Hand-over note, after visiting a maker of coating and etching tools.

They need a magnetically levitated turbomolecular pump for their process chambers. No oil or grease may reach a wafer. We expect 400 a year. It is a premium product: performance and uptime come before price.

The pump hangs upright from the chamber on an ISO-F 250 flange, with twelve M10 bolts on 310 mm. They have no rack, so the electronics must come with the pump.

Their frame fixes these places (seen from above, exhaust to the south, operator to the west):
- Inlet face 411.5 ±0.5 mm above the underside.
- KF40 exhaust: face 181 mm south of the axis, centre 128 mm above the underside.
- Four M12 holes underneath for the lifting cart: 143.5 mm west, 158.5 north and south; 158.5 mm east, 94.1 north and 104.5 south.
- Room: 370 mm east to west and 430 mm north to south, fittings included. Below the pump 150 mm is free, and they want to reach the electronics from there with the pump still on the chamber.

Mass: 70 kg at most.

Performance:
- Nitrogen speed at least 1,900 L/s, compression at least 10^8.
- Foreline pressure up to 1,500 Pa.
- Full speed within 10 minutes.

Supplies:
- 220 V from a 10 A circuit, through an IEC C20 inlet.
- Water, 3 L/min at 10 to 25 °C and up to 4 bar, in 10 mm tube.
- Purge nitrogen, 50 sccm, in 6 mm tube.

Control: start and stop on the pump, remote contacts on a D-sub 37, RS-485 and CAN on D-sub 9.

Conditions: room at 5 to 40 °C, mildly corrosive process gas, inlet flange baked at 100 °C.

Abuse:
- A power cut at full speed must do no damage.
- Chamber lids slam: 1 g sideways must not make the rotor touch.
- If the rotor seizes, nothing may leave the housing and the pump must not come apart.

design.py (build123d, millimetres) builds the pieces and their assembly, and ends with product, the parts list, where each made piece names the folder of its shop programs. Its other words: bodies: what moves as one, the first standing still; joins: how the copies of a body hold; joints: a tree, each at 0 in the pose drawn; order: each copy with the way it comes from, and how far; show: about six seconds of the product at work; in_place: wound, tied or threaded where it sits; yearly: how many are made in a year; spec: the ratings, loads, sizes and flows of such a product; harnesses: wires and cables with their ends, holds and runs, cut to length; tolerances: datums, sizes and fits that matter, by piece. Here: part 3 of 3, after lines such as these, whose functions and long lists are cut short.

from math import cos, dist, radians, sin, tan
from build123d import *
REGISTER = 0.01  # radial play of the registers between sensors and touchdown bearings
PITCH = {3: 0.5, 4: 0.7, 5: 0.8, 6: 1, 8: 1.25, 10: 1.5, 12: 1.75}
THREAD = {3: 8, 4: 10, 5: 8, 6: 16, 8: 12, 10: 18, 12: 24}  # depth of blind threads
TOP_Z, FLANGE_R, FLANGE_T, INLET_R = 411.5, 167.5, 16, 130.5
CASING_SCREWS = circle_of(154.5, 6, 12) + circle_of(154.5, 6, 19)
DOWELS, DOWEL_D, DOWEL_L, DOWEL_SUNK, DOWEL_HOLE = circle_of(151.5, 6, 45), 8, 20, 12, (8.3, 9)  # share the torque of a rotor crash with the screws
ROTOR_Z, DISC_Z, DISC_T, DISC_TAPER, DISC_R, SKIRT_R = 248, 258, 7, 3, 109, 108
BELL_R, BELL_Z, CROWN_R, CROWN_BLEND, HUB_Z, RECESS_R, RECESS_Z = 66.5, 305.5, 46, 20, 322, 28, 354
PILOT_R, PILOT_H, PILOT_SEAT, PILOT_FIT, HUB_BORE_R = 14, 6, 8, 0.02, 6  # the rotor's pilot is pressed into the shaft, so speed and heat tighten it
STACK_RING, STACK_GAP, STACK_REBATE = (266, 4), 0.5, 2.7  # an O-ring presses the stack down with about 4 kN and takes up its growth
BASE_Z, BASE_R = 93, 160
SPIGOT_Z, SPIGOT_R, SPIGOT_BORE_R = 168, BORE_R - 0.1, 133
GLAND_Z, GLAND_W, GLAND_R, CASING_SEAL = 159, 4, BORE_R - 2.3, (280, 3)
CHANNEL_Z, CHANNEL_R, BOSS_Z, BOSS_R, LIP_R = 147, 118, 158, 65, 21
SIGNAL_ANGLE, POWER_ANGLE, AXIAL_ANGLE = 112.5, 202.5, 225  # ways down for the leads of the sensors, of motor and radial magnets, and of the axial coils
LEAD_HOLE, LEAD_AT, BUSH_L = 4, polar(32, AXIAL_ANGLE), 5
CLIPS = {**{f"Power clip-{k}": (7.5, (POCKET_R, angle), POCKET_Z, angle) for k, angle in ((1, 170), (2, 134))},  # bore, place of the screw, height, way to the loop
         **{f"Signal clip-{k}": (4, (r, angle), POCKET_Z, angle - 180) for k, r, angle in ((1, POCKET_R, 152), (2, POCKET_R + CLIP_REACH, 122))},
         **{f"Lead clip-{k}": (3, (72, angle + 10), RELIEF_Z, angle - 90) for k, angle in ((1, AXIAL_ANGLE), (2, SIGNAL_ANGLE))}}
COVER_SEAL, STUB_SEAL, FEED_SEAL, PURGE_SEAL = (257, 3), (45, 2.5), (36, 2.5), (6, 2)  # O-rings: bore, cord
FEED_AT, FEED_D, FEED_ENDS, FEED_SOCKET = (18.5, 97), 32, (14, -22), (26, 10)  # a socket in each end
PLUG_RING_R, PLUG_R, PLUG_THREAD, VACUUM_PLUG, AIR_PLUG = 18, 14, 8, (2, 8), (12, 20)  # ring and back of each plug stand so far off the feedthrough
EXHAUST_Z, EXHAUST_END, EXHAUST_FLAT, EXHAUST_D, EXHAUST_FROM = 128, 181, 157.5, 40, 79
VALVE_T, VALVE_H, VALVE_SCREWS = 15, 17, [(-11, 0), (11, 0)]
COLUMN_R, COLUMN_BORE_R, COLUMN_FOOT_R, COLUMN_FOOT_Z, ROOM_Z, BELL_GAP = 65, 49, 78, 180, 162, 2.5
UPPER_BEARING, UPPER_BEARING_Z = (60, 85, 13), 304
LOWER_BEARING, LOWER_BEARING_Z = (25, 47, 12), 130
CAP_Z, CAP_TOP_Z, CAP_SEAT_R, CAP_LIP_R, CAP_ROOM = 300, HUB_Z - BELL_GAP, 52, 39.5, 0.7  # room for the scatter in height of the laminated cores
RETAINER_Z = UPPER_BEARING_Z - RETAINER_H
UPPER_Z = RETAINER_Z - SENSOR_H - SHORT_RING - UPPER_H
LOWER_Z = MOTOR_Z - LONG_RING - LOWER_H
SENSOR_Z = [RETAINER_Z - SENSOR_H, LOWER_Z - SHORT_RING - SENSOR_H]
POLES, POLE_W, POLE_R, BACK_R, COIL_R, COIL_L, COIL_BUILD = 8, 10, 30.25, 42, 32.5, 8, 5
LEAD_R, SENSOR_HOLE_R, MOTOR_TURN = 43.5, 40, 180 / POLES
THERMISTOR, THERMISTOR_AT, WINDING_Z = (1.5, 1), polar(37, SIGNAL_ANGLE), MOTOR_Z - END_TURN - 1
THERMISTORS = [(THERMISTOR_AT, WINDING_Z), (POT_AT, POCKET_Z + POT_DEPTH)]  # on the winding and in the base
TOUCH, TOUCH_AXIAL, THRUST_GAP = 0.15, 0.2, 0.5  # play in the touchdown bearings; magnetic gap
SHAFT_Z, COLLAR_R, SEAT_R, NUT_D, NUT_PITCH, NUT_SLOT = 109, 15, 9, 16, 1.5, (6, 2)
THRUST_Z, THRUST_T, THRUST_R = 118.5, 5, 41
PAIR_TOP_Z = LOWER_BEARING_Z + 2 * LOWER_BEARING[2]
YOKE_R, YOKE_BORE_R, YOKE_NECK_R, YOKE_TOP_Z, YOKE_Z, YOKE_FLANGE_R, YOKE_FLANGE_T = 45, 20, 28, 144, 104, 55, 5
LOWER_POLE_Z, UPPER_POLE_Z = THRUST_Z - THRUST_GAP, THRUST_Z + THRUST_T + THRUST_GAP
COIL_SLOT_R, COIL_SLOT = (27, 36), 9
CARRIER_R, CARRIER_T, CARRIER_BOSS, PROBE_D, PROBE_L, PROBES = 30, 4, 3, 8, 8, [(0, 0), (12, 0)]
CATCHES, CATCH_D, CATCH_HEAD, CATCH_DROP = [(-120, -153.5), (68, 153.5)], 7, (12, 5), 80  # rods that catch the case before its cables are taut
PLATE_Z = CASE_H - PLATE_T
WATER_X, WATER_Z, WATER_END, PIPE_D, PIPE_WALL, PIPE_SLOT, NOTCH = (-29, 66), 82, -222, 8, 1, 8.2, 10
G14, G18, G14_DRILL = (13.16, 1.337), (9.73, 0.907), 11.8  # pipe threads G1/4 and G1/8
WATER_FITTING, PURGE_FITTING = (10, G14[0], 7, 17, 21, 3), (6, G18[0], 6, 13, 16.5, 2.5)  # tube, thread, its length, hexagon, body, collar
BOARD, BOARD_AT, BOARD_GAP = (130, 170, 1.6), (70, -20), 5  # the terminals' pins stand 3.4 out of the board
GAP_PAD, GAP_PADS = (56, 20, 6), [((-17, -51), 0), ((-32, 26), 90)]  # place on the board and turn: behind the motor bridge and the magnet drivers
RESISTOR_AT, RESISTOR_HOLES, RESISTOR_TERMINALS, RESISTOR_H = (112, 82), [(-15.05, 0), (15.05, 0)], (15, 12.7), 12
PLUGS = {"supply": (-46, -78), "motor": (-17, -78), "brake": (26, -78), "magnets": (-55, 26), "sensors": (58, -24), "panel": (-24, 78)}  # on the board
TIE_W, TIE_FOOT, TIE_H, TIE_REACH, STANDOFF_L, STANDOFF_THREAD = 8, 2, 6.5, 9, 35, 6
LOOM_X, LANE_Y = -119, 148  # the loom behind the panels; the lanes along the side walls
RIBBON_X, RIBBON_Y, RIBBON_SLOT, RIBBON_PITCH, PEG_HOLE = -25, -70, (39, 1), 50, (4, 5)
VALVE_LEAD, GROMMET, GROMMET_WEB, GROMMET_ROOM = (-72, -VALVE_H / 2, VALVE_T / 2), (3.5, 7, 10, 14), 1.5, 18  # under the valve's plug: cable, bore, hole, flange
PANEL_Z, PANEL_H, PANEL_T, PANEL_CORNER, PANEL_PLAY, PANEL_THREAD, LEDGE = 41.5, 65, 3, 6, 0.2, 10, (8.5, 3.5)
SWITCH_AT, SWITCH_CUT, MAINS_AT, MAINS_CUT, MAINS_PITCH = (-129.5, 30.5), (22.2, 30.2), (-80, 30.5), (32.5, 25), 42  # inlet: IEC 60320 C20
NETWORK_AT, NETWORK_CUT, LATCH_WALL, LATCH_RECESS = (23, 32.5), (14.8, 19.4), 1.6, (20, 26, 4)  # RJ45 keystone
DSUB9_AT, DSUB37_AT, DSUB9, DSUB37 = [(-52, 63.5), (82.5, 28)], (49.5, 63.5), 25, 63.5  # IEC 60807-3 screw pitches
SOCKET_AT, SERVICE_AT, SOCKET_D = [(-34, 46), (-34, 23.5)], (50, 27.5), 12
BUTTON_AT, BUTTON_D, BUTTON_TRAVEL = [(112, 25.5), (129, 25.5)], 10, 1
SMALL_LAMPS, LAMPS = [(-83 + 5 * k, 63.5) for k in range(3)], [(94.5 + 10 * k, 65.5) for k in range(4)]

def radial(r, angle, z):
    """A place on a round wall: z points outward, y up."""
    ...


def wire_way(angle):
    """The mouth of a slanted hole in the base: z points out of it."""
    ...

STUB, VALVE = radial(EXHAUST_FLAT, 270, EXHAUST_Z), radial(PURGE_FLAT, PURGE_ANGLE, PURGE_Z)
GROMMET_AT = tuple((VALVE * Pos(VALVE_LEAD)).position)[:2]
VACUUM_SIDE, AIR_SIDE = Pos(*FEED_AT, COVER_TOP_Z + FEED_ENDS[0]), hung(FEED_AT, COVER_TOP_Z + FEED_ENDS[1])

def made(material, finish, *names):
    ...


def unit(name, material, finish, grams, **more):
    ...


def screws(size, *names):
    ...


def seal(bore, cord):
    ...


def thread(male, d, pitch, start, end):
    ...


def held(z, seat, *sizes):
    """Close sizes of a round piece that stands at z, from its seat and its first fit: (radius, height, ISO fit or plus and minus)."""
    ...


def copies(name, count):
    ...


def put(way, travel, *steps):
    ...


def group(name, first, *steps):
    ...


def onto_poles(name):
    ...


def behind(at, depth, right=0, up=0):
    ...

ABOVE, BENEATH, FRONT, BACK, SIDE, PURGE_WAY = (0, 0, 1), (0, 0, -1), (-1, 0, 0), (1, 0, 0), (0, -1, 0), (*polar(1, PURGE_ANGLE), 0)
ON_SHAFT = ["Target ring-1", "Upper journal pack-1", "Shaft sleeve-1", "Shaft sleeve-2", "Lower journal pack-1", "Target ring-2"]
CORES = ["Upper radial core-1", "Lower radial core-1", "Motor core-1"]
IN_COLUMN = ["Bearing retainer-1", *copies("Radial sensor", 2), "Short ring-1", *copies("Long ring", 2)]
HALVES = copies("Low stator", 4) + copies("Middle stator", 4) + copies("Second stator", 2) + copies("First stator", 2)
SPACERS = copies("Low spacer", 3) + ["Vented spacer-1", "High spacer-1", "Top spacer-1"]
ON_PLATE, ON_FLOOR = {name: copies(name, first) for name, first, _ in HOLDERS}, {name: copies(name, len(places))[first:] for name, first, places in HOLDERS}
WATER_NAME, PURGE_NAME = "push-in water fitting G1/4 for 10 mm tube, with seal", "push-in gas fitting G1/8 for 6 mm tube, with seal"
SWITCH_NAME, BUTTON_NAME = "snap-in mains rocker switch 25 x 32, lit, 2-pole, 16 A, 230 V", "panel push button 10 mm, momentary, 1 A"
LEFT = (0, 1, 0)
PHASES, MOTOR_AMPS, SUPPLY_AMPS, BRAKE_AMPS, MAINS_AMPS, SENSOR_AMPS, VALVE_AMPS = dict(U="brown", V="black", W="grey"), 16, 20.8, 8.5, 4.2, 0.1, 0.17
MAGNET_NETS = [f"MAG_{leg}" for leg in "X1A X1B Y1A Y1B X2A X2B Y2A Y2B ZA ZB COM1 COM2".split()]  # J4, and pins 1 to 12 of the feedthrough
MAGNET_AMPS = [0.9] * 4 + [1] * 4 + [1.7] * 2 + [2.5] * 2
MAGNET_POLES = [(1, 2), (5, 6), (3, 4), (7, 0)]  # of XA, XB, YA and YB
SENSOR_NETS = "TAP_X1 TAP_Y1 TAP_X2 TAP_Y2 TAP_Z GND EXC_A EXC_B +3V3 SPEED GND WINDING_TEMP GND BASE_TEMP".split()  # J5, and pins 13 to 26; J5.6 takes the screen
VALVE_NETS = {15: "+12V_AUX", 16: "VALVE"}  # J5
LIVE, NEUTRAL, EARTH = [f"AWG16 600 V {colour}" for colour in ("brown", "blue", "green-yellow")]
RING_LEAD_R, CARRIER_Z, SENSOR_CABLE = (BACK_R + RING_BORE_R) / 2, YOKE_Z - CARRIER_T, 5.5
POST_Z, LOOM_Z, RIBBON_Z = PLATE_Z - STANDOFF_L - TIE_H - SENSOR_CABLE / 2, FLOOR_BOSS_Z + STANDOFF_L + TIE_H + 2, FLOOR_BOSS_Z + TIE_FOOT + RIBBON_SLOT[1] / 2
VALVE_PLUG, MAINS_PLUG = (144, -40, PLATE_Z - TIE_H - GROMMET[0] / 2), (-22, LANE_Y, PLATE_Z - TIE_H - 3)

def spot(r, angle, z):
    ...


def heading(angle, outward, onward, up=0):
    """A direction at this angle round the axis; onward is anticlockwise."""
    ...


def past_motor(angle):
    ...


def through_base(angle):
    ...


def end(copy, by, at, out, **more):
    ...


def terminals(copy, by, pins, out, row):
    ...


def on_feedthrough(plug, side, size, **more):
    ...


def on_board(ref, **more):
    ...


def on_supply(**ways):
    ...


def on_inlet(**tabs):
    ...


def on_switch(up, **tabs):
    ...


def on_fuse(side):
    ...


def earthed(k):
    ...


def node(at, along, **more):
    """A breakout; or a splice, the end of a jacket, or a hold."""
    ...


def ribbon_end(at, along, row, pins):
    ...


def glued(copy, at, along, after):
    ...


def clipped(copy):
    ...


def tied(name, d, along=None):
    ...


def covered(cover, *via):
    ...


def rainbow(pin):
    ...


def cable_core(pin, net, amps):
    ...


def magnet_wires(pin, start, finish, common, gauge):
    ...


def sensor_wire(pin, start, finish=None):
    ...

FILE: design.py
def coil_ring(level, number, z, meet):
    """The leads of four magnets, bonded under their core. They run both ways round to the power way and never cross the signal way; a link joins each magnet's two coils."""
    ends, holds, runs, wires, step = {}, {}, [], [], f"Core key-{number}"

    def tail(pole, right, down, way):
        at = radial(COIL_R + COIL_L, 360 * pole / POLES, z - down) * Pos(right * POLE_W / 2, 0)
        return end(f"{level} radial coil-{pole + 1}", "solder", at.position, heading(360 * pole / POLES, 0.4, way), after=step)

    for way, poles in ((1, (4, 3)), (-1, (5, 6, 7, 0, 1, 2))):
        before = [meet, 17]
        for pole in poles:
            angle, coil, dab = 360 * pole / POLES + 9 * way, f"{level} coil {pole + 1}", f"{level} dab {pole + 1}"
            ends[coil], holds[dab] = tail(pole, -way, 2, way), glued(f"{level} radial core-1", spot(RING_LEAD_R, angle, z - 1.6), heading(angle, 0, 1), step)
            runs.append([*before, dab, 12, coil])
            before = [dab, 35, spot(RING_LEAD_R, angle - way * 180 / POLES, z - 1.8)]
    for pin, (a, b) in enumerate(MAGNET_POLES, 4 * number - 3):
        start, finish = f"{level} tail {a + 1}", f"{level} tail {b + 1}"
        ends[start], ends[finish] = tail(a, 1, 4, 1), tail(b, -1, 4, -1)
        runs.append([start, 22, finish])
        wires += magnet_wires(pin, f"{level} coil {a + 1}.1", f"{level} coil {b + 1}.1", number, 26)
        wires.append([f"{MAGNET_NETS[pin - 1]}_LINK", f"{start}.2", f"{finish}.2", "AWG26 PTFE white", MAGNET_AMPS[pin - 1]])
    return dict(ends=ends, holds=holds, runs=runs, wires=wires)


UPPER_RING, LOWER_RING = coil_ring("Upper", 1, UPPER_Z, "upper ring"), coil_ring("Lower", 2, LOWER_Z, "lower ring")
PIN_ANGLE = SIGNAL_ANGLE + 20  # of the sensor rings' solder pins
PUMP_HARNESS = {  # in the vacuum: PTFE wire and sleeves, glass braid, crimped splices, no ties. The tails are threaded bare, and their contacts go into the plug last
    "name": "Pump", "after": "Clip screw-1",
    "ends": {"plug": on_feedthrough("Vacuum plug-1", VACUUM_SIDE, VACUUM_PLUG, fitted_in_place=True), **UPPER_RING["ends"], **LOWER_RING["ends"],
             "motor": end("Motor winding-1", "solder", spot(37.5, POWER_ANGLE, WINDING_Z), BENEATH, row=heading(POWER_ANGLE, 0, 1), pitch=2.9, after="Thermistor-1"),
             "upper axial": end("Axial coil-1", "solder", (*LEAD_AT, UPPER_POLE_Z + COIL_SLOT), ABOVE, pitch=1.2, after="Axial coil-1"),
             "lower axial": end("Axial coil-2", "solder", (*LEAD_AT, LOWER_POLE_Z - COIL_SLOT), BENEATH, pitch=1.2, after="Axial coil-2"),
             **{name: end(copy, "solder", spot(36.5, PIN_ANGLE, z), heading(PIN_ANGLE, 0, -1, up), row=heading(PIN_ANGLE, 1, 0), pitch=1.2, after=copy)
                for name, copy, z, up in (("upper sensor", "Radial sensor-1", RETAINER_Z, 0.6), ("lower sensor", "Radial sensor-2", SENSOR_Z[1], -0.4))},
             **{name: end(f"{name.capitalize()}-1", "lead", (*at, CARRIER_Z), heading(SIGNAL_ANGLE, 1, 0, -0.5), pitch=0.9) for name, at in zip(("axial sensor", "speed sensor"), PROBES)},
             **{f"thermistor {k}": end(f"Thermistor-{k}", "lead", (*at, z - THERMISTOR[1]), BENEATH, pitch=0.9) for k, (at, z) in enumerate(THERMISTORS, 1)},
             "returns": node(spot(112, 182, 129), heading(182, 0, -1, 0.3), by="splice"), "commons": node(spot(89, 139, 131), heading(139, 0, 1, 0.4), by="splice")},
    "holds": {**UPPER_RING["holds"], **LOWER_RING["holds"], **{copy: clipped(copy) for copy in CLIPS},
              "upper ring": node(spot(LEAD_R, POWER_ANGLE, UPPER_Z - 11), ABOVE), "lower ring": node(spot(SENSOR_HOLE_R, POWER_ANGLE, SENSOR_Z[1] + 2), ABOVE),
              "power slot": glued("Lower radial core-1", spot(38.2, POWER_ANGLE, LOWER_Z + 3), ABOVE, "@upper magnet"),
              "upper slot": glued("Upper radial core-1", spot(40.4, SIGNAL_ANGLE, UPPER_Z + 4), ABOVE, "Core key-1"),
              "lower slot": glued("Lower radial core-1", spot(40.2, SIGNAL_ANGLE, LOWER_Z + 4), ABOVE, "@upper magnet"),
              "yoke": glued("Upper yoke-1", spot(43, AXIAL_ANGLE, YOKE_TOP_Z + 2), heading(AXIAL_ANGLE, 1, 0, -0.3), "Lead bush-1"),
              "carrier": glued("Sensor carrier-1", spot(25, SIGNAL_ANGLE, CARRIER_Z - 1.4), heading(SIGNAL_ANGLE, 1, 0), "Axial sensor-1"),
              "mouth": node((wire_way(SIGNAL_ANGLE) * Pos(0, 0, -6)).position, wire_way(SIGNAL_ANGLE).z_axis.direction),
              "power fork": node(spot(105, 193, 120), heading(193, 0.6, -1, 0.4)), "signal fork": node(spot(90, 127, 122), heading(127, 0, 1, 0.4))},
    "runs": [*UPPER_RING["runs"], *LOWER_RING["runs"],
             covered("white shrink", "upper ring", 70, *past_motor(POWER_ANGLE), "power slot"), ["motor", 17, "power slot", 15, "lower ring"],
             covered("white sleeve", "lower ring", 100, *through_base(POWER_ANGLE), spot(91, 201, 115), "power fork"),
             ["upper axial", 25, (*LEAD_AT, YOKE_TOP_Z), spot(36, AXIAL_ANGLE, YOKE_TOP_Z + 4), "yoke"],
             covered("twisted", "yoke", 60, spot(54, AXIAL_ANGLE, 135), spot(59, AXIAL_ANGLE, 110), "Lead clip-1"),
             covered("twisted", "lower axial", 50, spot(38, AXIAL_ANGLE, 99.5), "Lead clip-1"),
             ["Lead clip-1", 78, spot(90, 219, 103), spot(101, 207, 111), "power fork", 25, "returns", 25, "Power clip-1"],
             covered("twisted", "upper sensor", 45, spot(38, SIGNAL_ANGLE, RETAINER_Z - 2), spot(39, SIGNAL_ANGLE, SENSOR_Z[0] - 3), "upper slot"),
             covered("white shrink", "upper slot", 85, spot(LEAD_R, SIGNAL_ANGLE, UPPER_Z - 10), *past_motor(SIGNAL_ANGLE), "lower slot"),
             ["thermistor 1", 17, "lower slot", 31, spot(SENSOR_HOLE_R, SIGNAL_ANGLE, SENSOR_Z[1] + 2), "mouth"], ["lower sensor", 21, "mouth"],
             covered("white sleeve", "mouth", 80, *through_base(SIGNAL_ANGLE), spot(87, 117, 117), "signal fork"), covered("twisted", "thermistor 2", 35, "signal fork"),
             ["axial sensor", 27, "carrier"], ["speed sensor", 34, "carrier"], covered("twisted", "carrier", 50, "Lead clip-2", 45, spot(87, 115, 107), "signal fork"),
             ["signal fork", 22, "commons", 22, "Signal clip-1"],
             # the last stretch of each bundle lets the cover off by 80
             covered("white braid", "Power clip-1", 72, "Power clip-2", 145, spot(116, 115, 116), spot(117, 98, 120), spot(107, 85, 133), "plug"),
             covered("twisted", "Signal clip-1", 105, spot(93, 163, 127), spot(101, 148, 121), "Signal clip-2", 135, spot(103, 109, 106), spot(92, 96, 119), spot(94, 85, 131), "plug")],
    "wires": [*UPPER_RING["wires"], *LOWER_RING["wires"], *magnet_wires(9, "upper axial.1", "upper axial.2", 2, 22), *magnet_wires(10, "lower axial.1", "lower axial.2", 2, 22),
              *[[f"MAG_COM{k}", f"returns.{k}", f"plug.{10 + k}", f"AWG22 PTFE {rainbow(k)}", MAGNET_AMPS[-1]] for k in (1, 2)],
              *[[f"MOTOR_{phase}", f"motor.{phase}", f"plug.{k}", f"AWG12 PTFE {colour}", MOTOR_AMPS] for k, (phase, colour) in enumerate(PHASES.items(), 27)],
              *[sensor_wire(pin, start) for pin, start in enumerate(("upper sensor.3", "upper sensor.4", "lower sensor.3", "lower sensor.4", "axial sensor.3", None, "commons.1", "commons.2",
                                                                     "speed sensor.1", "speed sensor.3", "speed sensor.2", "thermistor 1.1", "commons.3", "thermistor 2.1"), 1) if start],
              *[sensor_wire(6 + k, f"{name} sensor.{k}", f"commons.{k}") for name in ("upper", "lower", "axial") for k in (1, 2)],
              *[sensor_wire(13, f"thermistor {k}.2", "commons.3") for k in (1, 2)]],
}

SENSOR_CORES = [cable_core(pin, net, SENSOR_AMPS) for pin, net in enumerate(SENSOR_NETS, 1)]
BRAKE_PINS = {pin: (RESISTOR_AT[0] + side * RESISTOR_TERMINALS[0] / 2, RESISTOR_AT[1] + RESISTOR_TERMINALS[1] / 2, PLATE_Z - RESISTOR_H) for pin, side in (("1", 1), ("2", -1))}

PLATE_HARNESSES = [
    {"name": "Drive", "after": "Tie screw-1",  # the sensors' cable is round and screened, with a flat end for J5
     "ends": {"plug": on_feedthrough("Controller plug-1", AIR_SIDE, AIR_PLUG, after="Controller plug-1"), "J2": on_board("J2"), "J4": on_board("J4"), "J5": on_board("J5", exit=BACK),
              "jacket 1": node((58, 99, POST_Z), BACK, by="strip"), "jacket 2": node((145, 30, POST_Z), SIDE, by="strip"), "split": ribbon_end((141, 4, 46), BENEATH, LEFT, range(1, 17)),
              "valve": {"by": "Micro-Fit 1x2", "at": VALVE_PLUG, "out": LEFT, "row": BACK, "mates": "Valve.plug"}},
     "holds": {"magnets": tied("magnets", 6.4), "sensors 1": tied("sensors 1", SENSOR_CABLE), "sensors 2": tied("sensors 2", SENSOR_CABLE, SIDE)},
     "runs": [["plug", 75, (30, 93, 40), (49, 85, 47), (53, 79, 60), "J2"],
              covered("braid", "plug", 120, (17, 90, 31), (13, 68, 24), (10, 35, 28), "magnets"), ["magnets", 68, (14, -32, 35), "J4"],
              ["plug", 58, (30, 102, 33), "jacket 1", 22, "sensors 1", 100, (128, 85, POST_Z), "sensors 2", 16, "jacket 2", 36, "split", 18, "J5"],
              ["split", 60, (142, -5, 37), (144, -16, 54), "valve"]],
     "wires": [*[[f"MOTOR_{phase}", f"J2.{k}", f"plug.{26 + k}", f"2.5 mm2 PTFE {colour}", MOTOR_AMPS] for k, (phase, colour) in enumerate(PHASES.items(), 1)],
               *[[net, f"J4.{pin}", f"plug.{pin}", f"AWG22 {rainbow(pin)}", MAGNET_AMPS[pin - 1]] for pin, net in enumerate(MAGNET_NETS, 1)],
               *[[net, *pair, f"AWG28 {rainbow(pin)}", SENSOR_AMPS] for pin, net in enumerate(SENSOR_NETS, 1)
                 for pair in ((f"plug.{12 + pin}", f"jacket 1.{pin}"), (f"jacket 2.{pin}", f"split.{pin}"))],
               *[[net, f"split.{pin}", f"valve.{k}", f"AWG28 {rainbow(pin)}", VALVE_AMPS] for k, (pin, net) in enumerate(VALVE_NETS.items(), 1)]],
     "cables": [{"kind": "14x0.08 screened cable", "d": SENSOR_CABLE, "from": "jacket 1", "to": "jacket 2", "cores": SENSOR_CORES},
                {"kind": "ribbon 16-way", "from": "J5", "to": "split", "cores": SENSOR_CORES + [cable_core(pin, net, VALVE_AMPS) for pin, net in VALVE_NETS.items()]}]},
    {"name": "Valve", "after": "Mounting screw-1",
     "ends": {"valve": end("Purge valve-1", "lead", (VALVE * Pos(VALVE_LEAD)).position, BENEATH, pitch=1.6),
              "plug": {"by": "Micro-Fit 1x2", "at": VALVE_PLUG, "out": SIDE, "row": BACK, "mates": "Drive.valve", "fitted_in_place": True}},
     "holds": {f"tie {k}": tied(f"valve {k}", GROMMET[0]) for k in (1, 2, 3, 4)},
     "runs": [covered("sleeve", "valve", 58, (*GROMMET_AT, 80), "tie 1", 83, "tie 2", 116, (60, -LANE_Y, 68), "tie 3", 82, (133, -105, 68), "tie 4", 22, "plug")],
     "wires": [[net, f"valve.{k}", f"plug.{k}", f"AWG24 {colour}", VALVE_AMPS] for k, net, colour in zip((1, 2), VALVE_NETS.values(), ("red", "black"))]},
    {"name": "Supply", "after": "Tie screw-1", "ends": {"supply": on_supply(minus=5, plus=6), "J1": on_board("J1")}, "holds": {"tie": tied("supply", 4.4, BACK)},
     "runs": [["supply", 98, (-34, 121, 52), (-18, 110, 41), (1, 92, 35), "tie", 47, (22, 76, 48), "J1"]],
     "wires": [["+36V", "supply.plus", "J1.1", "2.5 mm2 PTFE red", SUPPLY_AMPS], ["GND", "supply.minus", "J1.2", "2.5 mm2 PTFE black", SUPPLY_AMPS]]},
    {"name": "Brake", "after": "Tie screw-1", "ends": {"J3": on_board("J3"), "resistor": terminals("Brake resistor-1", "ring M4", BRAKE_PINS, LEFT, BENEATH)},
     "runs": [["J3", 85, (94, 85, 56), (94, 108, 55), (104, 119, 60), "resistor"]],
     "wires": [["+36V", "J3.1", "resistor.1", "AWG16 PTFE red", BRAKE_AMPS], ["BRAKE", "J3.2", "resistor.2", "AWG16 PTFE white", BRAKE_AMPS]]},
    {"name": "Mains", "after": "Tie screw-1",
     "ends": {"supply": on_supply(N=1, L=2), "plate": earthed(1), "plug": {"by": "Mini-Fit 1x3", "at": MAINS_PLUG, "out": FRONT, "row": LEFT, "mates": "Switch.plug"}},
     "holds": {"tie": tied("mains", 6.5, BACK)}, "runs": [["supply", 51, (-79, 132, 62), "tie", 25, "plug"], ["plate", 54, "tie"]],
     "wires": [["L_ON", "plug.1", "supply.L", LIVE, MAINS_AMPS], ["PE", "plug.2", "plate.1", EARTH], ["N_ON", "plug.3", "supply.N", NEUTRAL, MAINS_AMPS]]},
    {"name": "Supply earth", "after": "Tie screw-1", "ends": {"plate": earthed(2), "supply": on_supply(PE=0)},
     "runs": [["plate", 49, (-106, 126, 66), "supply"]], "wires": [["PE", "plate.1", "supply.PE", EARTH]]},
]

LAMP_LEADS = [("loom 1", 43), ("loom 1", 40), ("loom 1", 36), ("loom 3", 36), ("loom 3", 36), ("loom 3", 42), ("loom 3", 48)]
PANEL_PARTS = {  # copy, place, depth of its terminals, their pitch, where it leaves the loom, free length
    **{f"lamp {k + 1}": (copy, (SMALL_LAMPS + LAMPS)[k], PANEL_T + 5, 2.5, *LAMP_LEADS[k]) for k, copy in enumerate(copies("Bus lamp", 3) + copies("Status lamp", 3) + ["Fault lamp-1"])},
    "fieldbus": ("Serial socket-1", DSUB9_AT[0], 10, 2.8, "left", 60), "bus": ("Bus socket-1", NETWORK_AT, 20, 2.5, "loom 2", 48),
    "accessory 1": ("Accessory socket-1", SOCKET_AT[0], 14, 3, "left", 42), "accessory 2": ("Accessory socket-2", SOCKET_AT[1], 14, 3, "left", 55),
    "remote": ("Remote socket-1", DSUB37_AT, 10, 2.8, "foot", 76), "serial": ("Serial socket-2", DSUB9_AT[1], 10, 2.8, "foot", 46),
    "service": ("Service socket-1", SERVICE_AT, 14, 2, "foot", 47),
    "start": ("Button body-1", BUTTON_AT[0], 14, 4, "loom 3", 52), "stop": ("Button body-2", BUTTON_AT[1], 14, 4, "loom 3", 63)}
PANEL_CORES = {  # pin of J6: net, amps, and the terminals that its core is looped through
    1: ("+12V_PANEL", 0.3, "remote.1"), 2: ("REMOTE_COM", 0.02, "remote.4"), 3: ("START", 0.01, "start.1"), 4: ("STOP", 0.01, "stop.1"),
    5: ("REMOTE_START", 0.01, "remote.2"), 6: ("REMOTE_STOP", 0.01, "remote.3"),
    **{7 + k: (net, 0.1, f"remote.{5 + k}") for k, net in enumerate(("ALARM", "BRAKING", "SPEEDING", "READY"))},
    11: ("ACC1", 0.3, "accessory 1.2"), 12: ("ACC2", 0.3, "accessory 2.2"), 13: ("+12V_PANEL", 0.3, "service.1", "accessory 2.1", "accessory 1.1"),
    14: ("GND", 0.3, "serial.1", "service.3", "remote.9", "fieldbus.3", "bus.3"),
    17: ("RS485_A", 0.06, "serial.5"), 18: ("RS485_B", 0.06, "serial.9"),  # as Modbus has them
    19: ("CANH", 0.06, "fieldbus.7", "bus.1"), 20: ("CANL", 0.06, "fieldbus.2", "bus.2"),  # as CiA 303-1 has them
    21: ("RS232_TX", 0.01, "service.2"), 22: ("RS232_RX", 0.01, "service.4"), **{23 + k: (f"LAMP{k}", 0.01, f"lamp {k + 1}.A") for k in range(7)},
    30: ("GND", 0.04, "start.2", "stop.2", *[f"lamp {7 - k}.K" for k in range(7)])}
RIBBON_LOOP = [(x, RIBBON_Y, z) for x, z in ((BOARD_AT[0] + PLUGS["panel"][0], 56), (85, 56), (97, 44), (97, 28), (85, RIBBON_Z))]  # from its fold under J6
CASE_HARNESSES = [  # the loops of the mains and of the ribbon let the case off by 90
    {"name": "Inlet", "after": "Fault lamp-1", "ends": {"inlet": on_inlet(L=0, N=1), "switch": on_switch(-1, N=1), "fuse": on_fuse(1)}, "holds": {"tie": tied("inlet", 5.2)},
     "runs": [["inlet", 36, "tie", 29, "fuse"], ["tie", 39, "switch"]], "wires": [["L", "inlet.L", "fuse.1", LIVE, MAINS_AMPS], ["N", "inlet.N", "switch.N", NEUTRAL, MAINS_AMPS]]},
    {"name": "Fuse", "after": "Fault lamp-1", "ends": {"fuse": on_fuse(-1), "switch": on_switch(-1, L=-1)},
     "runs": [["fuse", 66, (-96, 111, 31), (-105, 123, 30), "switch"]], "wires": [["L_FUSED", "fuse.2", "switch.L", LIVE, MAINS_AMPS]]},
    {"name": "Earth", "after": "Fault lamp-1", "ends": {"inlet": on_inlet(PE=2), "case": earthed(3)},
     "runs": [["inlet", 35, "case"]], "wires": [["PE", "inlet.PE", "case.1", "AWG14 600 V green-yellow"]]},
    {"name": "Switch", "after": "Fault lamp-1",
     "ends": {"switch": on_switch(1, L=-1, N=1), "case": earthed(4), "plug": {"by": "Mini-Fit 1x3", "at": MAINS_PLUG, "out": BACK, "row": LEFT, "mates": "Mains.plug", "after": "@case"}},
     "holds": {"tie": tied("switch", 6.5)},
     "runs": [["switch", 103, (-85, 128, 41), "tie"], ["case", 68, "tie"], covered("sleeve", "tie", 150, (20, 134, 20), (45, 139, 40), (25, 146, 63), "plug")],
     "wires": [["L_ON", "switch.L", "plug.1", LIVE, MAINS_AMPS], ["PE", "case.1", "plug.2", EARTH], ["N_ON", "switch.N", "plug.3", NEUTRAL, MAINS_AMPS]]},
    {"name": "Panel", "after": "Fault lamp-1",  # beyond its clamp the ribbon is split into its cores
     "ends": {"J6": on_board("J6", exit=LEFT), "split": ribbon_end((RIBBON_X - 20, RIBBON_Y, RIBBON_Z), FRONT, SIDE, PANEL_CORES),
              **{name: end(copy, "spring" if name == "bus" else "solder", behind(at, depth), BACK, row=SIDE, pitch=pitch) for name, (copy, at, depth, pitch, *_) in PANEL_PARTS.items()}},
     "holds": {"clamp": node((RIBBON_X, RIBBON_Y, RIBBON_Z), FRONT, by="Ribbon clamp-1", row=SIDE),
               "foot": node((-105, RIBBON_Y, RIBBON_Z), FRONT), "left": node((LOOM_X, 8, LOOM_Z), LEFT), **{f"loom {k}": tied(f"loom {k}", 3, SIDE) for k in (1, 2, 3)}},
     "runs": [{"via": ["J6", 225, *RIBBON_LOOP, "clamp", 20, "split", 60, "foot"], "dressed": True},
              covered("ties", "foot", 63, "loom 2", 51, "left", 50, "loom 1"), covered("ties", "foot", 61, "loom 3"),
              *[covered("ties" if name == "remote" else "twisted", branch, length, name) for name, (*_, branch, length) in PANEL_PARTS.items()]],
     "cables": [{"kind": "ribbon 30-way, twisted pairs", "from": "J6", "to": "split", "cores": [cable_core(pin, net, amps) for pin, (net, amps, *_) in PANEL_CORES.items()]}],
     "wires": [[net, *pair, f"AWG28 {rainbow(pin)}", amps] for pin, (net, amps, *stops) in PANEL_CORES.items() for pair in zip([f"split.{pin}", *stops], stops)]},
]

product = {
    "name": "Magnetically levitated turbomolecular pump DN250",
    "yearly": 400,
    "pieces": {
        **made("stainless steel 304L", "stainless steel", "Inlet flange", "Barrel", "Foot flange", "Exhaust stub", "Water pipe", "Water union", "Catch rod"),
        **made("titanium grade 5", "titanium", "Shaft sleeve", "Magnet jacket"),
        **made("aluminium 7075-T6", "nickel", "Rotor"),  # blackened from the second row down and in the bell, to radiate its heat
        **made("filament-wound GRP", "black plastic", "Drag sleeve"),
        **made("aluminium 6061-T6", "nickel", "Base", "Bottom cover", "Second stator", "First stator", "Low spacer", "Vented spacer", "High spacer", "Top spacer"),
        **made("aluminium 6061-T6", "black nickel", "Column", "Bearing cap", "Drag stator", "Low stator", "Middle stator"),
        **made("aluminium 6061-T6", "aluminium", "Bearing retainer", "Short ring", "Long ring", "Sensor carrier", "Yoke spacer", "Cold plate"),
        **made("aluminium 5052-H32", "aluminium", "Mains panel", "Signal panel"),
        **made("aluminium A356", "aluminium", "Case"),
        **made("polyester film", "#c3c2e0 plastic", "Mains overlay", "Signal overlay"),
        **made("alloy steel 42CrMo4", "steel", "Shaft", "Target ring", "Thrust disc", "Target nut"),
        **made("mild steel S235", "nickel", "Upper yoke", "Lower yoke"),
        **made("electrical steel NO20", "dark grey steel", "Upper journal pack", "Lower journal pack", "Upper radial core", "Lower radial core", "Motor core"),
        **made("copper winding", "copper", "Upper radial coil", "Lower radial coil", "Axial coil", "Motor winding"),
        **made("FR4", "green plastic", "Drive board"),
        # The hole along the axis of the vented screws is not drawn
        "Hub screw": {"bought": "ISO4762 M6x45 vented, titanium grade 5", "material": "titanium grade 5", "finish": "titanium"},  # tightened to 8.5 kN; light, so speed does not shift them
        **screws("ISO4762 M6x45 vented", "Column screw"), **screws("ISO4762 M4x12 vented", "Yoke screw", "Cap screw"), **screws("ISO10642 M3x8 vented", "Carrier screw"),
        **screws("ISO4762 M3x6 vented", "Clip screw"), **screws("ISO4762 M3x8", "Tie screw", "Ribbon screw"),
        **screws("ISO4762 M10x35 A4-80", "Mounting screw"), **screws("ISO4762 M6x30 A4-80", "Casing screw"), **screws("ISO4762 M5x40 A4-80", "Corner screw"),
        **screws("ISO4762 M4x12", "Stub screw"), **screws("ISO4762 M3x20", "Valve screw"), **screws("ISO4762 M3x12", "Board screw"), **screws("ISO4762 M3x10", "Unit screw"),
        **screws("ISO4762 M4x8", "Plate screw"), **screws("ISO4762 M4x6", "Earth screw"), **screws(f"ISO2338 {DOWEL_D}x{DOWEL_L}", "Casing dowel"),
        **screws("ISO10642 M4x16", "Cover screw", "Catch screw"), **screws("ISO10642 M3x8", "Panel screw", "Inlet screw"),
        "Core key": unit("parallel key DIN 6885 B 3 x 3 x 10", "stainless steel 316", "stainless steel", 0.7),
        "Casing O-ring": seal(*CASING_SEAL), "Cover O-ring": seal(*COVER_SEAL), "Exhaust O-ring": seal(*STUB_SEAL),
        "Feedthrough O-ring": seal(*FEED_SEAL), "Purge O-ring": seal(*PURGE_SEAL), "Stack O-ring": seal(*STACK_RING),
        "Upper touchdown bearing": unit("ball bearing 6912, 60 x 85 x 13, full complement, ceramic balls, dry", "stainless steel 440C", "ground steel", 170),
        "Lower touchdown bearing": unit("angular contact ball bearing 25 x 47 x 12, pair matched face to face, width ground within 0.01, full complement, ceramic balls, dry", "stainless steel 440C", "ground steel", 70),
        "Motor magnet": unit("ring magnet NdFeB 51 x 46 x 32, ground to h6, two poles, 180 C", "magnet NdFeB", "nickel", 90),
        "Radial sensor": unit("inductive position sensor ring 98 x 60.7 x 8, four potted coils of 0.5 mH, solder pins through it, 0.1 W", "cast epoxy", "dark grey plastic", 110),  # potted to order
        "Axial sensor": unit("inductive position sensor 8 x 8, 0.05 W", "PEEK", "dark grey plastic", 2),
        "Speed sensor": unit("Hall speed sensor 8 x 8, back-biased, 3.3 V 0.03 W", "PEEK", "dark grey plastic", 2),
        "Thermistor": unit("NTC thermistor disc 3 x 1, 10 k, glass-coated, 200 C", "glass", "dark grey plastic", 0.05),
        "Lead bush": unit("cable bush, PEEK tube 4 x 3 x 5", "PEEK", "#c8b48c plastic", 0.04),
        "Hub washer": unit("wedge lock washer pair M6, DIN 25201, 6.5 x 10.8 x 2.2", "stainless steel 316", "stainless steel", 0.9),
        "Feedthrough": unit("hermetic jam-nut feedthrough M32, double-ended, 3 pins 20 A and 26 pins 5 A", "stainless steel 304L", "stainless steel", 120,
                            threads=thread(True, FEED_D, 1.5, -3, FEED_ENDS[1]) + thread(True, FEED_D, 1.5, 5, FEED_ENDS[0])),
        "Vacuum plug": unit("circular plug M32 for vacuum, PEEK insert, crimp contacts 3 x size 12 and 26 x size 22D", "PEEK", "#c8b48c plastic", 35, threads=thread(False, FEED_D, 1.5, -PLUG_THREAD, 0)),
        "Controller plug": unit("circular plug M32, crimp contacts 3 x size 12 and 26 x size 22D", "aluminium", "nickel", 50, threads=thread(False, FEED_D, 1.5, -PLUG_THREAD, 0)),
        "Feedthrough nut": unit("jam nut M32 x 1.5", "stainless steel 304", "stainless steel", 18, threads=thread(False, FEED_D, 1.5, 0, 5)),
        "Purge valve": unit("manifold solenoid valve 2/2, closed at rest, 50 sccm orifice, 12 V 2 W", "stainless steel 304", "dark grey plastic", 110,
                            threads=thread(False, *G18, VALVE_T, VALVE_T - 8)),
        "Purge fitting": unit(PURGE_NAME, "brass", "nickel", 14, threads=thread(True, *G18, 0, -PURGE_FITTING[2])),
        "Purge collar": unit(PURGE_NAME, "pom", "#1f3f9a plastic", 0.3),
        "Water fitting": unit(WATER_NAME, "brass", "nickel", 28, threads=thread(True, *G14, 0, -WATER_FITTING[2])),
        "Water collar": unit(WATER_NAME, "pom", "#1f3f9a plastic", 0.6),
        "Power supply": unit("conduction-cooled enclosed power supply, 230 V to 36 V 750 W, 237 x 100 x 41", "aluminium", "aluminium", 1400),
        "Thermal pad": unit("thermal pad {} x {} x {}, ultra-soft, 5 W/mK".format(*GAP_PAD), "silicone", "grey rubber", 18),
        "Board spacer": unit(f"spacer sleeve 6 x 3.2 x {BOARD_GAP}", "aluminium", "aluminium", 0.3),
        "Brake resistor": unit("thick-film brake resistor SOT-227, 4.7 ohm, 600 W on a cold plate", "ceramic Al2O3", "black plastic", 30),
        **{name[:-2]: unit(f"P-clip {bore:g} mm, stainless steel lined with PTFE, M3", "stainless steel 304", "stainless steel", 1.5) for name, (bore, *_) in CLIPS.items()},
        "Tie mount": unit("cable tie mount 17 x 8 x 6.5, four-way, screwed M3, V0", "pa66", "white plastic", 0.5),
        "Ribbon clamp": unit("flat cable clamp 58 x 8 x 9 for 30 ways, with a peg, screwed M3, V0", "pa66", "white plastic", 2),
        "Standoff": unit(f"male-female hexagon standoff M3 x {STANDOFF_L} + {STANDOFF_THREAD}, 5.5 across flats, stainless", "stainless steel 303", "stainless steel", 6,
                         threads=thread(True, 3, PITCH[3], 0, -STANDOFF_THREAD) + thread(False, 3, PITCH[3], STANDOFF_L, STANDOFF_L - THREAD[3])),
        "Grommet": unit("rubber grommet, blind, for a 10 mm hole, 10 x 7, 1.5 mm panel", "rubber", "black rubber", 0.72, flexible=True),
        "Fuse holder": unit("touch-safe panel fuse holder M12 with fuse 5 x 20, T 8 A 250 V", "PA6", "black plastic", 6, threads=thread(True, SOCKET_D, 1, 0, -12)),
        "Fuse nut": unit("panel nut M12 x 1, plastic", "PA6", "black plastic", 0.3, threads=thread(False, SOCKET_D, 1, 0, 3)),
        "Earth tag": unit("earth ring terminal M4, toothed, crimp 1 to 2.5 mm2", "copper", "tin", 0.6),
        "Mains switch": unit(SWITCH_NAME, "pa66", "black plastic", 12), "Switch rocker": unit(SWITCH_NAME, "pc", "red plastic", 4),
        "Mains inlet": unit("IEC appliance inlet C20, 16 A, screwed", "pa6", "dark grey plastic", 22),
        "Serial socket": unit("D-sub 9 panel connector", "steel", "nickel", 8), "Remote socket": unit("D-sub 37 panel connector", "steel", "nickel", 20),
        "Jack screw": unit("D-sub jack screw M3 x 6", "brass", "nickel", 1, threads=thread(True, 3, PITCH[3], 0, -6)),
        "Bus socket": unit("RJ45 keystone connector with spring terminals, snap-in", "pc", "dark grey plastic", 6),
        "Accessory socket": unit("circular panel connector M12, 2 pins, 5 A", "pa66", "#3a4fa8 plastic", 8, threads=thread(True, SOCKET_D, 1, 0, -12)),
        "Service socket": unit("circular panel connector M12, 4 pins, 2 A", "brass", "nickel", 12, threads=thread(True, SOCKET_D, 1, 0, -12)),
        "Socket nut": unit("panel nut M12 x 1", "brass", "nickel", 2, threads=thread(False, SOCKET_D, 1, 0, 3)),
        "Button body": unit(BUTTON_NAME, "stainless steel 304", "stainless steel", 6, threads=thread(True, BUTTON_D, 0.75, 0, -12)),
        "Button": unit(BUTTON_NAME, "pc", "light grey plastic", 1),
        "Button nut": unit("panel nut M10 x 0.75", "brass", "nickel", 1, threads=thread(False, BUTTON_D, 0.75, 0, 2)),
        "Bus lamp": {"bought": "LED 3", "finish": "green plastic"}, "Status lamp": {"bought": "LED 5", "finish": "#1c3a2a plastic"},
        "Fault lamp": {"bought": "LED 5", "finish": "red plastic"},
    },
    "bodies": {"frame": ["Base-1"],
               "rotor": ["Shaft-1", *ON_SHAFT, "Motor magnet-1", "Magnet jacket-1", "Thrust disc-1", "Target nut-1", "Rotor-1", "Drag sleeve-1",
                         *copies("Hub washer", 8), *copies("Hub screw", 8)],
               "rocker": ["Switch rocker-1"], "start": ["Button-1"], "stop": ["Button-2"]},
    "joins": [  # in the vacuum, glue is low-outgassing epoxy
        *[[name, "Shaft-1", "press"] for name in ON_SHAFT], ["Magnet jacket-1", "Motor magnet-1", "press"],  # shrunk on, warm over the chilled shaft
        ["Rotor-1", "Shaft-1", "press"], *[[name, "Column-1", "press"] for name in CORES], *[[name, "Base-1", "press"] for name in copies("Casing dowel", 6)],
        *[[key, core, "glue"] for key, core in zip(copies("Core key", 2), CORES)], ["Thermistor-2", "Base-1", "glue"],
        ["Target nut-1", "Shaft-1", "glue"],  # its thread holds it, the epoxy only locks it
        ["Motor winding-1", "Motor core-1", "glue"],  # wound in lined slots and impregnated
        ["Motor magnet-1", "Shaft-1", "glue"], ["Drag sleeve-1", "Rotor-1", "glue"], *[[name, "Column-1", "glue"] for name in IN_COLUMN],
        *[[name, f"{level} radial core-1", "glue"] for level in ("Upper", "Lower") for name in copies(f"{level} radial coil", POLES)],
        *[[f"{name}-{k}", f"{level} yoke-1", "glue"] for name in ("Axial coil", "Lead bush") for k, level in ((1, "Upper"), (2, "Lower"))],
        ["Axial sensor-1", "Sensor carrier-1", "glue"], ["Speed sensor-1", "Sensor carrier-1", "glue"], ["Thermistor-1", "Motor winding-1", "glue"],
        ["Inlet flange-1", "Barrel-1", "weld"], ["Foot flange-1", "Barrel-1", "weld"],  # TIG from the inside; bore and faces are machined afterwards
        *[[name, "Water pipe-1", "braze"] for name in copies("Water union", 2)], ["Water pipe-1", "Cold plate-1", "glue"],  # bedded in heat-conducting epoxy
        *[[name, "Cold plate-1", "glue"] for name in copies("Thermal pad", 2)],  # they cling by their own tack, and the board squeezes them by a sixth
        *[[f"{kind} collar-{k}", f"{kind} fitting-{k}", "snap"] for kind, k in (("Water", 1), ("Water", 2), ("Purge", 1))],  # as sold
        ["Mains overlay-1", "Mains panel-1", "glue"], ["Signal overlay-1", "Signal panel-1", "glue"],
        ["Mains switch-1", "Mains panel-1", "snap"], ["Bus socket-1", "Signal panel-1", "snap"], ["Grommet-1", "Cold plate-1", "snap"],
        *[[name, "Mains panel-1", "glue"] for name in copies("Bus lamp", 3)], *[[name, "Signal panel-1", "glue"] for name in copies("Status lamp", 3) + ["Fault lamp-1"]],
    ],
    "joints": [
        # Running, the rotor floats in its magnets; switched off, it lies in the touchdown bearings
        {"name": "rotor", "type": "hinge", "on": "frame", "moves": "rotor", "at": [0, 0, UPPER_BEARING_Z], "axis": [0, 0, 1]},
        {"name": "power", "type": "hinge", "on": "frame", "moves": "rocker", "at": behind(SWITCH_AT, -1.1), "axis": [0, 1, 0], "range": [0, 16]},
        *[{"name": name, "type": "slide", "on": "frame", "moves": name, "at": behind(at, 0), "axis": BACK, "range": [0, BUTTON_TRAVEL]} for name, at in zip(("start", "stop"), BUTTON_AT)],
    ],
    "harnesses": [PUMP_HARNESS, *PLATE_HARNESSES, *CASE_HARNESSES],
    "order": [  # grinding the rings true on the shaft, and balancing rotor and shaft as one come between these steps
        *group("shaft", "Shaft-1", put(BENEATH, 200, *ON_SHAFT[:3], "Motor magnet-1", "Magnet jacket-1", *ON_SHAFT[3:])),
        *group("upper magnet", "Upper radial core-1", onto_poles("Upper radial coil"), put(BACK, 10, "Core key-1")),
        *group("lower magnet", "Lower radial core-1", onto_poles("Lower radial coil"), put(BACK, 10, "Core key-2")),
        *group("motor", "Motor core-1", [{"put": ["Motor winding-1"], "in_place": "wound"}], put(BENEATH, 10, "Thermistor-1")),
        *group("cap", "Bearing cap-1", put(BENEATH, 25, "Upper touchdown bearing-1")),
        *group("column", "Column-1", put(ABOVE, 140, "@lower magnet", "Long ring-2", "@motor", "Long ring-1", "@upper magnet"), put(BENEATH, 30, "Radial sensor-2"),
               put(ABOVE, 40, "Short ring-1", "Radial sensor-1", "Bearing retainer-1", "@cap", copies("Cap screw", 4))),
        *group("upper yoke", "Axial coil-1", put(ABOVE, 30, "Upper yoke-1", "Lead bush-1", *copies("Lower touchdown bearing", 2))),
        *group("lower yoke", "Axial coil-2", put(BENEATH, 15, "Lower yoke-1", "Lead bush-2")),
        *group("sensors", "Sensor carrier-1", put(ABOVE, 15, ["Axial sensor-1", "Speed sensor-1"])),
        *group("cover", "Bottom cover-1", put(ABOVE, 30, "Feedthrough O-ring-1", "Feedthrough-1"), put(BENEATH, 25, "Feedthrough nut-1"), put(ABOVE, 15, "Vacuum plug-1")),
        *group("rotor", "Rotor-1", put(BENEATH, 160, "Drag sleeve-1", "@shaft"), put(ABOVE, 80, copies("Hub washer", 8), copies("Hub screw", 8))),
        *group("casing", "Barrel-1", put(ABOVE, 10, "Inlet flange-1"), put(BENEATH, 10, "Foot flange-1")),
        *group("pipe", "Water pipe-1", put(SIDE, 15, copies("Water union", 2))),
        *group("cold plate", "Cold plate-1", put(ABOVE, 10, "Grommet-1"),
               put(BENEATH, 25, "@pipe", ON_PLATE["Standoff"], ["Power supply-1", *copies("Thermal pad", 2), "Brake resistor-1", *ON_PLATE["Earth tag"]], copies("Board spacer", 9), "Drive board-1",
                   copies("Board screw", 9) + copies("Unit screw", 4) + copies("Plate screw", 2) + ON_PLATE["Earth screw"], ON_PLATE["Tie mount"], ON_PLATE["Tie screw"]),
               put(SIDE, 15, *[[f"Water fitting-{k}", f"Water collar-{k}"] for k in (1, 2)])),
        *group("case", "Case-1", put(ABOVE, 15, *ON_FLOOR.values(), "Ribbon clamp-1", "Ribbon screw-1"), put((0, 1, 0), 40, "Fuse holder-1"), put(SIDE, 35, "Fuse nut-1"),
               put(FRONT, 35, ["Mains panel-1", "Signal panel-1"], copies("Panel screw", 8), ["Mains overlay-1", "Signal overlay-1"], ["Mains switch-1", "Switch rocker-1"],
                   ["Mains inlet-1", "Remote socket-1", "Bus socket-1", "Service socket-1", *copies("Serial socket", 2), *copies("Accessory socket", 2)],
                   *[[f"Button body-{k}", f"Button-{k}"] for k in (1, 2)], copies("Inlet screw", 2) + copies("Jack screw", 6)),
               put(BACK, 20, copies("Socket nut", 3) + copies("Button nut", 2), copies("Bus lamp", 3) + copies("Status lamp", 3) + ["Fault lamp-1"])),
        {"put": ["Base-1"]}, *put(ABOVE, 220, copies("Casing dowel", 6), "@column", copies("Column screw", 6), "Casing O-ring-1", "Drag stator-1", "@rotor"),
        *put(BENEATH, 70, "Thermistor-2", "@upper yoke", "Thrust disc-1", "Target nut-1", "Yoke spacer-1", "@lower yoke", copies("Yoke screw", 4), "@sensors", copies("Carrier screw", 3),
             list(CLIPS), copies("Clip screw", len(CLIPS)), "Cover O-ring-1", "@cover", copies("Cover screw", 8)),
        *put(SIDE, 35, "Exhaust O-ring-1", "Exhaust stub-1", copies("Stub screw", 4)),
        *put(PURGE_WAY, 30, "Purge O-ring-1", "Purge valve-1", copies("Valve screw", 2), ["Purge fitting-1", "Purge collar-1"]),
        *[step for k, spacer in enumerate(SPACERS) for step in put((0, 1, 0), 150, HALVES[2 * k]) + put(SIDE, 150, HALVES[2 * k + 1]) + put(ABOVE, 130, spacer)],
        *put(ABOVE, 250, "Stack O-ring-1", "@casing"), *[{"put": [screw], "path": [[0, 0, 35], [x / 4, y / 4, 0]]} for screw, (x, y) in zip(copies("Casing screw", 12), CASING_SCREWS)],
        *put(BENEATH, 70, "@cold plate", copies("Mounting screw", 6), "Controller plug-1", "@case"), *[{"put": [rod], "path": [[0, 0, 170], [x / 4, y / 4, 0]]} for rod, (x, y) in zip(copies("Catch rod", 2), CATCHES)],
        *put(BENEATH, 90, copies("Catch screw", 2), copies("Corner screw", 4)),
    ],
    "show": [{"move": {"power": 16}, "seconds": 0.6}, {"light": True, "seconds": 0.4}, {"move": {"start": BUTTON_TRAVEL}, "seconds": 0.3}, {"move": {"start": 0}, "seconds": 0.3},
             {"move": {"rotor": 720}, "seconds": 4.5, "steady": True}],
    "tolerances": {  # what centres the rotor, and keeps the touchdown gaps inside the magnetic ones
        "Base": held(BASE_Z, (COLUMN_FOOT_R, CHANNEL_Z), (BOSS_R, BOSS_Z - 5, "h6"), (YOKE_R, YOKE_TOP_Z - 5, "H6"), (SPIGOT_R, SPIGOT_Z - 2, "h7")),
        "Column": held(CHANNEL_Z, (BOSS_R + 5, CHANNEL_Z), (BOSS_R + REGISTER, BOSS_Z - 5, "H6"), (COLUMN_BORE_R, UPPER_Z, "JS6"), (CAP_SEAT_R - REGISTER, CAP_Z + 1, "h6")),
        "Bearing cap": held(CAP_Z, (COLUMN_R - 5, CAP_Z), (CAP_SEAT_R, CAP_Z + 2, "H6"), (UPPER_BEARING[1] / 2, UPPER_BEARING_Z + 5, "H6")),
        "Upper yoke": held(UPPER_POLE_Z, (THRUST_R, UPPER_POLE_Z), (YOKE_R - REGISTER, YOKE_TOP_Z - 5, "h6"), (LOWER_BEARING[1] / 2, YOKE_TOP_Z, "H6"),
                           (YOKE_BORE_R + 2, LOWER_BEARING_Z, 0.02)),
        "Shaft": held(SHAFT_Z, (COLLAR_R - 1, PAIR_TOP_Z + TOUCH_AXIAL), (PILOT_R, HUB_Z - 3, "JS6"), (SEAT_R + 1, LOWER_BEARING_Z - TOUCH_AXIAL, 0.02)),
        "Rotor": held(ROTOR_Z, (RECESS_R, HUB_Z), (PILOT_R + PILOT_FIT, HUB_Z - 3, "js6")),
    },
    "spec": {
        "mates": [["Inlet flange-1", "ISO-F250 flange", [0, 0, TOP_Z], ABOVE], ["Exhaust stub-1", "KF40 flange", [0, -EXHAUST_END, EXHAUST_Z], SIDE], ["Case-1", "M12"]],
        "size": [None, None, TOP_Z], "grams": 60000, "rpm": 30000, "volts": 220, "watts": 750, "mbar": 1e-9, "bake_c": 100, "range_c": [5, 40],  # nominal ratings
        "vacuum": ["Inlet flange-1", "Barrel-1", "Foot flange-1", "Base-1", "Bottom cover-1", "Exhaust stub-1"],  # and all that these walls shut in
        "wetted": ["Water pipe-1", *copies("Water union", 2), *copies("Water fitting", 2)],
        "meets": ["N2", "Ar", "He", "H2"],
        "flows": [{"of": "water", "bar": 4, "in": [WATER_X[0], WATER_END + 8, WATER_Z], "out": [WATER_X[1], WATER_END + 8, WATER_Z], "bore": 5},
                  {"of": "nitrogen", "in": [0, 0, TOP_Z - 5], "out": [0, 5 - EXHAUST_END, EXHAUST_Z]}],
    },
}
product["pieces"]["Shaft"]["threads"] = thread(True, NUT_D, NUT_PITCH, 0, THRUST_Z - SHAFT_Z + 0.5)
product["pieces"]["Target nut"]["threads"] = thread(False, NUT_D, NUT_PITCH, 0, THRUST_Z - SHAFT_Z)
